Kick-off: bare frame for a guarded 2.5-inch camera quadcopter

We sell through specialist drone dealers. Their customers film indoors and close to people, and build their own aircraft. They need a frame with a guard round each propeller, sold without motors, electronics, camera or battery. Plan for 200 frames a year. Dealers want few different spare parts on the shelf.

The finished aircraft must stay within 250 g. The frame with its hardware may weigh 61 g, which leaves the builder 189 g. Bare, it must fit a camera-bag pocket 220 mm across its longest direction and 35 mm high.

It must accept:
- four 63.5 mm propellers with at least 1 mm clear all round, play included. The blades run 11 to 16 mm above the motor's mounting face;
- motors of about 18.5 mm diameter, held by four M2 screws on a circle of 9 or 12 mm. A clip on the shaft needs a 4 mm clear hole. With its propeller each weighs about 11 g and turns at up to 68,000 rpm unloaded;
- a flight controller and a video board, each on M2 screws in a square of 16, 20 or 25.5 mm;
- a battery and camera on top, 150 g together;
- an aerial and small accessories, which builders tie on.

Loads: each rotor pulls up to 4 N. One guard must take a 100 N bump from the side, spread over its height, and a firm 45 N pinch on its outward half. A flat wall, floor or ceiling that the aircraft meets must not reach the blades.

Use is in dry weather and indoors. The builder must be able to open the frame with one ordinary hand key, fit his equipment and close it again without having to align anything.

## Design

**Keeping walls and ceilings off the blades**

The blades run 11 to 16 mm above the motor face, and that decides the layout. A single plate with a ring round each propeller would be lightest, but its ring lies below the blades and leaves them open to a ceiling. A moulded tub with four ducts would guard well, but it needs a large mould for 200 frames a year, and one cracked duct scraps the whole frame. I take two flat plates held apart by standoffs: a motor plate below the blades and a guard plate above.

The standoffs are 20 mm long, so the highest blade stays 4 mm under the guard plate. With 15 mm the blades would reach 1 mm into that plate's openings, and a flat ceiling on the screw heads would clear them by 2.7 mm instead of 7.7 mm. Over the screw heads the height is 1.65 + 2 + 20 + 2 + 1.65 = 27.3 mm.

A 63.5 mm propeller with 1 mm all round needs 65.5 mm. M3 screws in 3.2 mm holes let the guard plate shift about 0.2 mm against the motor plate, and the motor can shift about 0.14 mm in its seat. That makes 66.2 mm, and I choose a clear circle of 67 mm. The guard plate's bosses under the screw heads are 6 mm across and just touch this circle, which puts the standoffs 36.5 mm from the rotor axis. The ring is a 3.8 mm band with a bore of 69.2 mm.

Neighbouring rings, 76.8 mm outside, would touch at a motor diagonal of 76.8 × √2 = 109 mm. The 220 mm limit would allow 141 mm, but longer struts add weight. I settle on 117 mm. This leaves a 5.9 mm neck between rings, which an accessory eyelet fills. The blade tips stay 26.7 mm from the centre, while the largest board pattern has its holes at 18.0 mm, so a board's corners have room.

**Carrying motors, boards and battery**

Both plates share one plan: four rings, four hollow bridges that run tangent into them, and a hub on four struts inside a web ring. Each ring has three standoffs, one outward and one 90° to either side. In the guard plate a fourth boss, toward the centre, has no hole.

The motor plate adds an 18 mm pad in each ring, on four spokes 3.8 mm wide. Three spokes end under standoffs and the fourth runs into a strut, so thrust goes straight to stiff points. If each spoke takes 1 N over 27.5 mm, its 3.8 × 2 mm section sees 27.5 / 2.53 = 11 MPa. The price is air: outside the pad, the spokes cover about 12 % of the propeller disc.

The 9 and 12 mm motor circles differ by only 1.5 mm in radius, so separate 2.2 mm holes on one line would overlap. One radial slot for each screw serves both circles. Through 2 mm of plate the builder uses M2 x 4 screws, which enter the motor by 2 mm. M2 x 5 would enter by 3 mm and could reach its windings.

The board holes lie along the struts, in both plates. The 16 and 20 mm squares leave only 0.63 mm between their holes. I accept that, because the struts are solid on both sides of the holes. The flight controller sits on the motor plate and the video board hangs under the guard plate. Motor wires lie along the inward spokes. The battery lead can pass through the 12 mm hub bore, and its strap through the windows round the hub. Eight eyelets in each plate, with 2.8 mm holes, take ties. A camera holder can grip the two standoffs in the middle of a side, 31.1 mm apart.

The plates are carbon-epoxy, which conducts. A card in the box tells the builder to set the boards on nylon spacers and screws, to sleeve the motor wires and the battery lead where they touch a plate, and to tie the aerial so that it stands clear of both plates. It also names the M2 x 4 motor screws.

**Which laminate for the plates**

The pinch governs the guard plate. Between two standoffs the ring runs 57.3 mm. As a straight built-in beam it sees 45 × 57.3 / 8 = 322 N mm. A 3.8 × 2 mm band then carries 322 / 2.53 = 127 MPa. Through a standoff hole, where 2.8 mm of width is left, it is about 180 MPa. I allow 0.6 of handbook bending strength: 85 MPa for phenolic laminate, 240 MPa for FR4, the woven glass-epoxy, and 300 MPa for woven carbon-epoxy along its fibres. Phenolic fails at 2 mm. At 3 mm it would sit near its limit and weigh about 20 g, against 17.6 g for 2 mm FR4 and 15.1 g for 2 mm carbon-epoxy.

The motor plate has more area, and its pads must be stiff. In 3 mm phenolic it would weigh 30 g, and with an FR4 guard plate the frame would come to about 70 g, 9 g too much. In 3 mm FR4 it would weigh 40 g. In 2 mm FR4 it would save about 4 g, which is too little, and bend more easily: 20 × 2³ against 7 × 3³, some 15 % less stiff. In 2 mm carbon-epoxy it weighs 22.8 g and is 2.1 times as stiff as the phenolic: 50 × 2³ against 7 × 3³. The same pinch gives 127 MPa in its band, and no more beside a standoff hole than in the guard plate, as 2.9 mm of width is left there.

Both plates are therefore 2 mm carbon-epoxy. Our shop does not cut carbon, so they are bought ready cut, with the weave along the struts and spokes.

At 200 a year the supplier drills and routes both plates from sheet. No tool has to be paid off, and a laser would char the resin. Holes come first, while the sheet is whole, then slots and windows, and last the outline. A 2 mm bit sets the inside corners at 1.1 mm radius, with 2 mm where the spokes meet the pads. Both plates take their holes from the same coordinates.

**Twelve standoffs and one key**

The standoffs are bought: round aluminium, 4.8 mm across, M3 right through. The screws are ISO 7380 button heads, M3 x 6 above and M3 x 8 below, which enter the standoff by 4 and 6 mm. All take the same 2 mm hexagon key. Dry use allows blackened steel and unsealed plate edges.

At 0.4 N m a screw pulls with 0.4 / (0.2 × 0.003) = 670 N. The narrow end face of the standoff, 4.4 mm outside and 3.6 mm inside, then carries 133 MPa, so I treat 0.4 N m as the ceiling. With a friction coefficient of 0.2, one joint holds about 130 N before it slips.

Assembly starts with the motor plate. The standoffs go on it, with screws from below, then the guard plate and the top screws. Threadlocker is medium below and light above, because the builder lifts only the guard plate. The plates repeat every quarter turn, so they cannot be clocked wrongly.

**Against the brief**

- Frame mass, 61 g: not shown until weighed. Plates 38 g, standoffs 8 g and screws 14 g make about 60 g, which leaves the builder 190 g. Plates only 0.05 mm too thick would use up the 1 g in hand, so the order must cap their thickness at 2.05 mm, and each batch of plates is weighed.
- Finished aircraft, 250 g: missed with the full top load. 60 + 4 × 11 + 150 = 254 g, before boards. The buyer must say whether the top load or the limit gives way; this is open.
- Size: met, 196 mm of 220 across opposite rings and 27.3 mm of 35 high.
- Propeller clearance: met. It is 1.75 mm at the bosses, or 1.4 mm with all play against it, where 1 mm is asked.
- Flat wall, floor and ceiling: met, with rings above and below the blades. They stay 6.7, 14.7 and 7.7 mm away.
- Motor and board patterns, tie points: met. The pad's 4 mm bore takes the shaft clip.
- Thrust of 4 N: met as a steady load, at about 11 MPa in the spokes. Even one strut alone, at its innermost board hole, would see 4 × 47.2 / 2.0 = 94 MPa against 300.
- Pinch of 45 N: to be tested. The straight-beam sum gives up to 180 MPa against 300 in either plate, but leaves out the ring's curve, which adds to it. Midway between two standoffs the band also runs at 45° to the weave, where carbon-epoxy is weaker. Before release the curved ring must be worked out with the strength at 45°, and the band widened if it falls short.
- Side bump of 100 N: half goes to each plate. 50 × 57.3 / 8 = 358 N mm gives 74 MPa in each. Along the fibres both hold on paper, but midway between two standoffs the band is weaker here too, at 45° to the weave; to be worked out with the pinch, then tested.
- Top load: 150 g of 250 g takes its share of 16 N, or 9.6 N. I estimate 0.2 mm of sag at the hub, where phenolic and FR4 plates would give 0.42 mm; to be tested.
- Dry use, one key, no alignment: met.
- Few spares: met, five kinds of piece.

Two weak spots remain, even in carbon. That sag means about 48 N/mm, so a 150 g pack bounces near 90 Hz, which may show in the footage. I estimate a motor pad at 170 N/mm; with 11 g on it, it resonates near 38,000 rpm. In 3 mm phenolic that would be 26,000 rpm; both lie inside the running range. Lifting the pad's resonance above 68,000 rpm takes (68 / 38)² = 3.2 times the stiffness. A 3 mm motor plate would give about that, but adds 11 g. Either the spokes must be redrawn or the buyer must allow more mass; this is unsettled. The pack's bounce and the pad's resonance also need a flight test.

design.py (build123d, millimetres) builds the pieces and their assembly, and ends with product, the parts list, where each made piece names the folder of its shop programs. Its other words: bodies: what moves as one, the first standing still; order: each copy with the way it comes from, and how far; carries: the load of its use; yearly: how many are made in a year; spec: the ratings, loads, sizes and flows of such a product; tools: tool points with their payload.

FILE: design.py
"""CineShark 2.6: a guarded frame for a 2.5-inch camera quadcopter, as it is sold: plates, standoffs and screws."""

from math import acos, cos, degrees, hypot, radians, sin, sqrt

from build123d import *


# Plates: each is one piece of flat laminate
LAMINATE = "carbon fibre epoxy"  # bought ready cut, with the weave along the struts
PLATE_FINISH = "#25272a plastic"
GUARD_T = 2
MOTOR_T = 2
CORNER_R = 1.1  # inside corners, just over the router bit's radius

# Guard rings: on the diagonals of a plate
ROTORS = 4
DIAGONAL = 45
WHEELBASE = 117
OPENING_D = 67  # the clear circle for a propeller: no boss, standoff or screw head reaches into it
BAND = 3.8
BOSS_D = 6
ROTOR_R = WHEELBASE / 2
POST_R = (OPENING_D + BOSS_D) / 2  # the middle of the band
RING_R = POST_R + BAND / 2
RING_BORE = 2 * POST_R - BAND

# Standoff seats: four bosses on each ring, the inward one without a hole
POST_ANGLES = (-90, 0, 90)  # from the outward direction
BOSSES = 4
POST_HOLE_D = 3.2  # M3 clearance, ISO 273 fine
HOLE_LEAD = 0.3  # lead-in under the screw head

# Bridges: hollow arcs that run tangent into two neighbouring rings
SIDE_ANGLE = 45  # the middle of a side, from a rotor
BRIDGE_R = RING_BORE / 2
BRIDGE_LEAN = degrees(acos(ROTOR_R * sin(radians(SIDE_ANGLE)) / (RING_R + BRIDGE_R)))
RING_SWEEP = 90 + SIDE_ANGLE - BRIDGE_LEAN  # from the outward direction to where a bridge begins

# Centre: hub, four struts, and a web ring that ties the guard rings together
HUB_D = 22
HUB_BORE = 12
STRUT_W = 5.2
WEB_BORE = 43
WEB_D = 51
BOARD_SQUARES = (16, 20, 25.5)  # flight controller and video board patterns
M2_HOLE_D = 2.2  # M2 clearance, ISO 273 fine

# Accessory eyelets: on the web ring, and in the necks between the guard rings
EYELET_AT = (23.7, 44)
EYELET_D = 6.6
EYELET_HOLE_D = 2.8

# Motor seats
SPOKE_W = BAND
PAD_D = 18
PAD_BLEND = 2  # where a spoke meets the pad
PAD_BORE = 4  # clears the clip on the motor's shaft
MOTOR_CIRCLES = (9, 12)  # 4 x M2 motor faces; one slot serves both circles
MOTOR_SCREWS = 4
SLOT_ANGLE = 45  # from a spoke

# Standoff: round, aluminium, M3 female at both ends
STANDOFF_D = 4.8
STANDOFF_L = 20
STANDOFF_EDGE = 0.2
STANDOFF_LEAD = 0.3

# Screws: ISO 7380 M3 button heads
THREAD_D = 3
THREAD_PITCH = 0.5
HEAD_D = 5.7
HEAD_H = 1.65
HEAD_RIM = 0.25
HEAD_FLAT_D = 2.6
HEAD_CROWN_R = 3
SOCKET_AF = 2
SOCKET_DEPTH = 1.1
TIP_CHAMFER = 0.35
TOP_SCREW_L = 6  # 1.3 diameters in the standoff
BOTTOM_SCREW_L = 8  # 2 diameters in the standoff, and the same head as above

# Place: the frame stands on the heads of its bottom screws
MOTOR_Z = HEAD_H
STANDOFF_Z = MOTOR_Z + MOTOR_T
GUARD_Z = STANDOFF_Z + STANDOFF_L
TOP_Z = GUARD_Z + GUARD_T
OVERALL = WHEELBASE + 2 * POST_R + BOSS_D
POSE = Rot(0, 0, -DIAGONAL)  # the rotor seats lie on X and Y
UPSIDE_DOWN = (180, 0, 0)

# Ratings
FRAME_GRAMS = 61
FLYING_GRAMS = 250
THRUST_N = 4  # one 1404 motor on four cells at full throttle
TOP_LOAD_GRAMS = 150  # a four-cell pack and a stripped action camera on the guard plate
KNOCK_N = 100  # a bump of 40 times the flying weight on one ring, shared by the guard plate and the deck
PINCH_N = 45  # a firm pinch on a guard ring, midway between two standoffs


def polar(radius, angle, about=(0, 0)):
    return about[0] + radius * cos(radians(angle)), about[1] + radius * sin(radians(angle))


ROTOR_ANGLES = [DIAGONAL + 360 / ROTORS * k for k in range(ROTORS)]
ROTOR_AXES = [polar(ROTOR_R, a) for a in ROTOR_ANGLES]
BRIDGES = [polar(RING_R + BRIDGE_R, a + RING_SWEEP, axis) for a, axis in zip(ROTOR_ANGLES, ROTOR_AXES)]
POSTS = [polar(POST_R, a + b, axis) for a, axis in zip(ROTOR_ANGLES, ROTOR_AXES) for b in POST_ANGLES]
BOARD_HOLES = [polar(side / sqrt(2), a) for a in ROTOR_ANGLES for side in BOARD_SQUARES]
EYELETS = [polar(r, a + SIDE_ANGLE) for a in ROTOR_ANGLES for r in EYELET_AT]


def sharp_corners(sketch):
    """The vertices at which an outline turns abruptly."""
    corners = []
    for wire in sketch.wires():
        edges = wire.order_edges()
        for a, b in zip(edges, edges[1:] + edges[:1]):
            if (a % 1).get_angle(b % 0) > 1:
                corners.append(wire.vertices().sort_by_distance(a @ 1)[0])
    return corners


def plate_plan(with_motor_seats):
    """The routed shape that all plates share; the motor plate adds its spokes and pads."""
    with BuildSketch() as bosses:
        with Locations(*ROTOR_AXES):
            with PolarLocations(POST_R, BOSSES, DIAGONAL):
                Circle(BOSS_D / 2)
        with Locations(*BRIDGES):
            Circle(BRIDGE_R + BAND / 2, mode=Mode.SUBTRACT)  # beside a bridge, a boss stands out inward only
    with BuildSketch() as plan:
        # Outline: four rings, joined by four hollow bridges
        with BuildLine():
            for a, axis in zip(ROTOR_ANGLES, ROTOR_AXES):
                ring = CenterArc(axis, RING_R, a - RING_SWEEP, 2 * RING_SWEEP)
                RadiusArc(ring @ 1, (ring @ 0).rotate(Axis.Z, 360 / ROTORS), BRIDGE_R)
        make_face()
        # Windows: all that lies between rings, bridges, web ring, struts and hub
        with BuildSketch(mode=Mode.SUBTRACT):
            Circle(hypot(ROTOR_R, POST_R))
            with Locations(*BRIDGES):
                Circle(BRIDGE_R + BAND, mode=Mode.SUBTRACT)
            Circle(WEB_D / 2, mode=Mode.SUBTRACT)
            Circle(WEB_BORE / 2)
            with Locations(*ROTOR_AXES):
                Circle(RING_R, mode=Mode.SUBTRACT)
        with PolarLocations(0, 2, DIAGONAL, 180):
            Rectangle(WEB_D, STRUT_W)
        Circle(HUB_D / 2)
        with Locations(*EYELETS):
            Circle(EYELET_D / 2)
        # Standoff bosses and the bores of the rings
        add(bosses.sketch)
        with Locations(*ROTOR_AXES):
            Circle(RING_BORE / 2, mode=Mode.SUBTRACT)
        if with_motor_seats:
            with Locations(*ROTOR_AXES):
                with PolarLocations(0, 2, DIAGONAL, 180):
                    Rectangle(2 * POST_R, SPOKE_W)
                Circle(PAD_D / 2)
            fillet([v for v in sharp_corners(plan) if any(v.distance_to(axis) < PAD_D for axis in ROTOR_AXES)], PAD_BLEND)
        else:
            add(bosses.sketch)  # with no spokes to carry the standoffs, the bosses reach in as far as the clear circle
        fillet(sharp_corners(plan), CORNER_R)
        Circle(HUB_BORE / 2, mode=Mode.SUBTRACT)
    return plan.sketch


def plate_blank(thickness, with_motor_seats):
    """A plate with the holes that all plates share. The screw heads bear on its upper face."""
    plan = plate_plan(with_motor_seats)
    with BuildPart() as plate:
        extrude(plan, thickness, dir=(0, 0, 1))
        with Locations((0, 0, thickness)):
            with Locations(*POSTS):
                CounterSinkHole(POST_HOLE_D / 2, POST_HOLE_D / 2 + HOLE_LEAD, counter_sink_angle=90)
            with Locations(*BOARD_HOLES):
                Hole(M2_HOLE_D / 2)
            with Locations(*EYELETS):
                Hole(EYELET_HOLE_D / 2)
    return plate.part


def make_guard_plate():
    return plate_blank(GUARD_T, with_motor_seats=False)


def make_motor_plate():
    blank = plate_blank(MOTOR_T, with_motor_seats=True)
    inner, outer = (d / 2 for d in MOTOR_CIRCLES)
    with BuildPart() as plate:
        add(blank)
        # Motor faces: a bore for the shaft's clip and four radial slots in each pad
        with BuildSketch():
            with Locations(*ROTOR_AXES):
                Circle(PAD_BORE / 2)
                with PolarLocations((inner + outer) / 2, MOTOR_SCREWS, DIAGONAL + SLOT_ANGLE):
                    SlotCenterToCenter(outer - inner, M2_HOLE_D)
        extrude(amount=MOTOR_T, mode=Mode.SUBTRACT)
    return plate.part


def make_standoff():
    with BuildPart() as standoff:
        Cylinder(STANDOFF_D / 2, STANDOFF_L, align=(Align.CENTER, Align.CENTER, Align.MIN))
        chamfer(standoff.edges().filter_by(GeomType.CIRCLE), STANDOFF_EDGE)
        Hole(THREAD_D / 2)  # tapped right through
        chamfer(standoff.edges().filter_by(GeomType.CIRCLE).sort_by(SortBy.RADIUS)[:2], STANDOFF_LEAD)
    return standoff.part


def button_screw(length):
    with BuildPart() as screw:
        with BuildSketch(Plane.XZ):
            with BuildLine():
                Polyline((HEAD_FLAT_D / 2, HEAD_H), (0, HEAD_H), (0, -length), (THREAD_D / 2 - TIP_CHAMFER, -length),
                         (THREAD_D / 2, TIP_CHAMFER - length), (THREAD_D / 2, 0), (HEAD_D / 2, 0), (HEAD_D / 2, HEAD_RIM))
                RadiusArc((HEAD_FLAT_D / 2, HEAD_H), (HEAD_D / 2, HEAD_RIM), HEAD_CROWN_R)
            make_face()
        revolve(axis=Axis.Z)
        with BuildSketch(Plane.XY.offset(HEAD_H)):
            RegularPolygon(SOCKET_AF / 2, 6, major_radius=False)
        extrude(amount=-SOCKET_DEPTH, mode=Mode.SUBTRACT)
    return screw.part


def make_top_screw():
    return button_screw(TOP_SCREW_L)


def make_bottom_screw():
    return button_screw(BOTTOM_SCREW_L)


if __name__ == "__main__":
    motor_plate, guard_plate, standoff = make_motor_plate(), make_guard_plate(), make_standoff()
    top_screw, bottom_screw = make_top_screw(), make_bottom_screw()
    assembly = Compound(children=[
        POSE * Location((0, 0, STANDOFF_Z), UPSIDE_DOWN) * motor_plate,  # Motor plate-1
        *[POSE * Location((x, y, STANDOFF_Z)) * standoff for x, y in POSTS],  # Standoff
        *[POSE * Location((x, y, MOTOR_Z), UPSIDE_DOWN) * bottom_screw for x, y in POSTS],  # Bottom screw
        POSE * Location((0, 0, GUARD_Z)) * guard_plate,  # Guard plate-1
        *[POSE * Location((x, y, TOP_Z)) * top_screw for x, y in POSTS],  # Top screw
    ])


def at_posts(piece):
    return [f"{piece}-{k + 1}" for k in range(len(POSTS))]


# The frame is sold bare: motors, propellers, boards and battery are the builder's, so it has no joint, drive or cable.
product = {
    "name": "CineShark 2.6 cinewhoop frame",
    "yearly": 200,
    "pieces": {
        "Motor plate": {"folder": "motor_plate", "material": LAMINATE, "finish": PLATE_FINISH},
        "Guard plate": {"folder": "guard_plate", "material": LAMINATE, "finish": PLATE_FINISH},
        "Standoff": {"bought": f"aluminium round standoff M{THREAD_D} x {STANDOFF_L}, female-female, outside {STANDOFF_D}, anodised",
                     "material": "aluminium 6061-T6", "finish": "#0b8a30 anodised aluminium", "grams": 0.67,
                     "threads": [{"male": False, "d": THREAD_D, "pitch": THREAD_PITCH, "from": [0, 0, 0], "to": [0, 0, STANDOFF_L]}]},
        "Top screw": {"bought": f"ISO7380 M{THREAD_D}x{TOP_SCREW_L}", "finish": "blackened steel"},
        "Bottom screw": {"bought": f"ISO7380 M{THREAD_D}x{BOTTOM_SCREW_L}", "finish": "blackened steel"},
    },
    "bodies": {"frame": []},
    "order": [
        {"put": ["Motor plate-1"]},
        {"put": at_posts("Standoff"), "from": [0, 0, 1], "travel": 20},
        {"put": at_posts("Bottom screw"), "from": [0, 0, -1], "travel": 20},
        {"put": ["Guard plate-1"], "from": [0, 0, 1], "travel": 20},
        {"put": at_posts("Top screw"), "from": [0, 0, 1], "travel": 20},
    ],
    "tools": [{"on": "Motor plate-1", "at": [0, 0, STANDOFF_Z], "payload_kg": (FLYING_GRAMS - FRAME_GRAMS) / 1000}],
    "carries": [{"on": ["Guard plate-1"], "newtons": ROTORS * THRUST_N * TOP_LOAD_GRAMS / FLYING_GRAMS}],  # at full throttle
    "spec": {
        "size": [OVERALL, OVERALL, TOP_Z + HEAD_H],
        "grams": FRAME_GRAMS,
        "mates": [*([plate, f"holes {side}"] for plate in ("Motor plate-1", "Guard plate-1") for side in BOARD_SQUARES),
                  *(["Motor plate-1", f"PCD {d}"] for d in MOTOR_CIRCLES)],
        "loads": [
            *({"on": "Motor plate-1", "newtons": THRUST_N, "way": [0, 0, 1], "at": [*polar(ROTOR_R, a - DIAGONAL), STANDOFF_Z]} for a in ROTOR_ANGLES),
            *({"on": plate, "newtons": KNOCK_N / 2, "way": [*polar(-1, SIDE_ANGLE), 0], "at": [*polar(RING_R, SIDE_ANGLE, (ROTOR_R, 0)), z]}
              for plate, z in (("Guard plate-1", GUARD_Z + GUARD_T / 2), ("Motor plate-1", MOTOR_Z + MOTOR_T / 2))),
            {"on": "Guard plate-1", "newtons": PINCH_N, "way": [0, 0, -1], "at": [*polar(POST_R, SIDE_ANGLE, (ROTOR_R, 0)), TOP_Z]},
        ],
    },
}
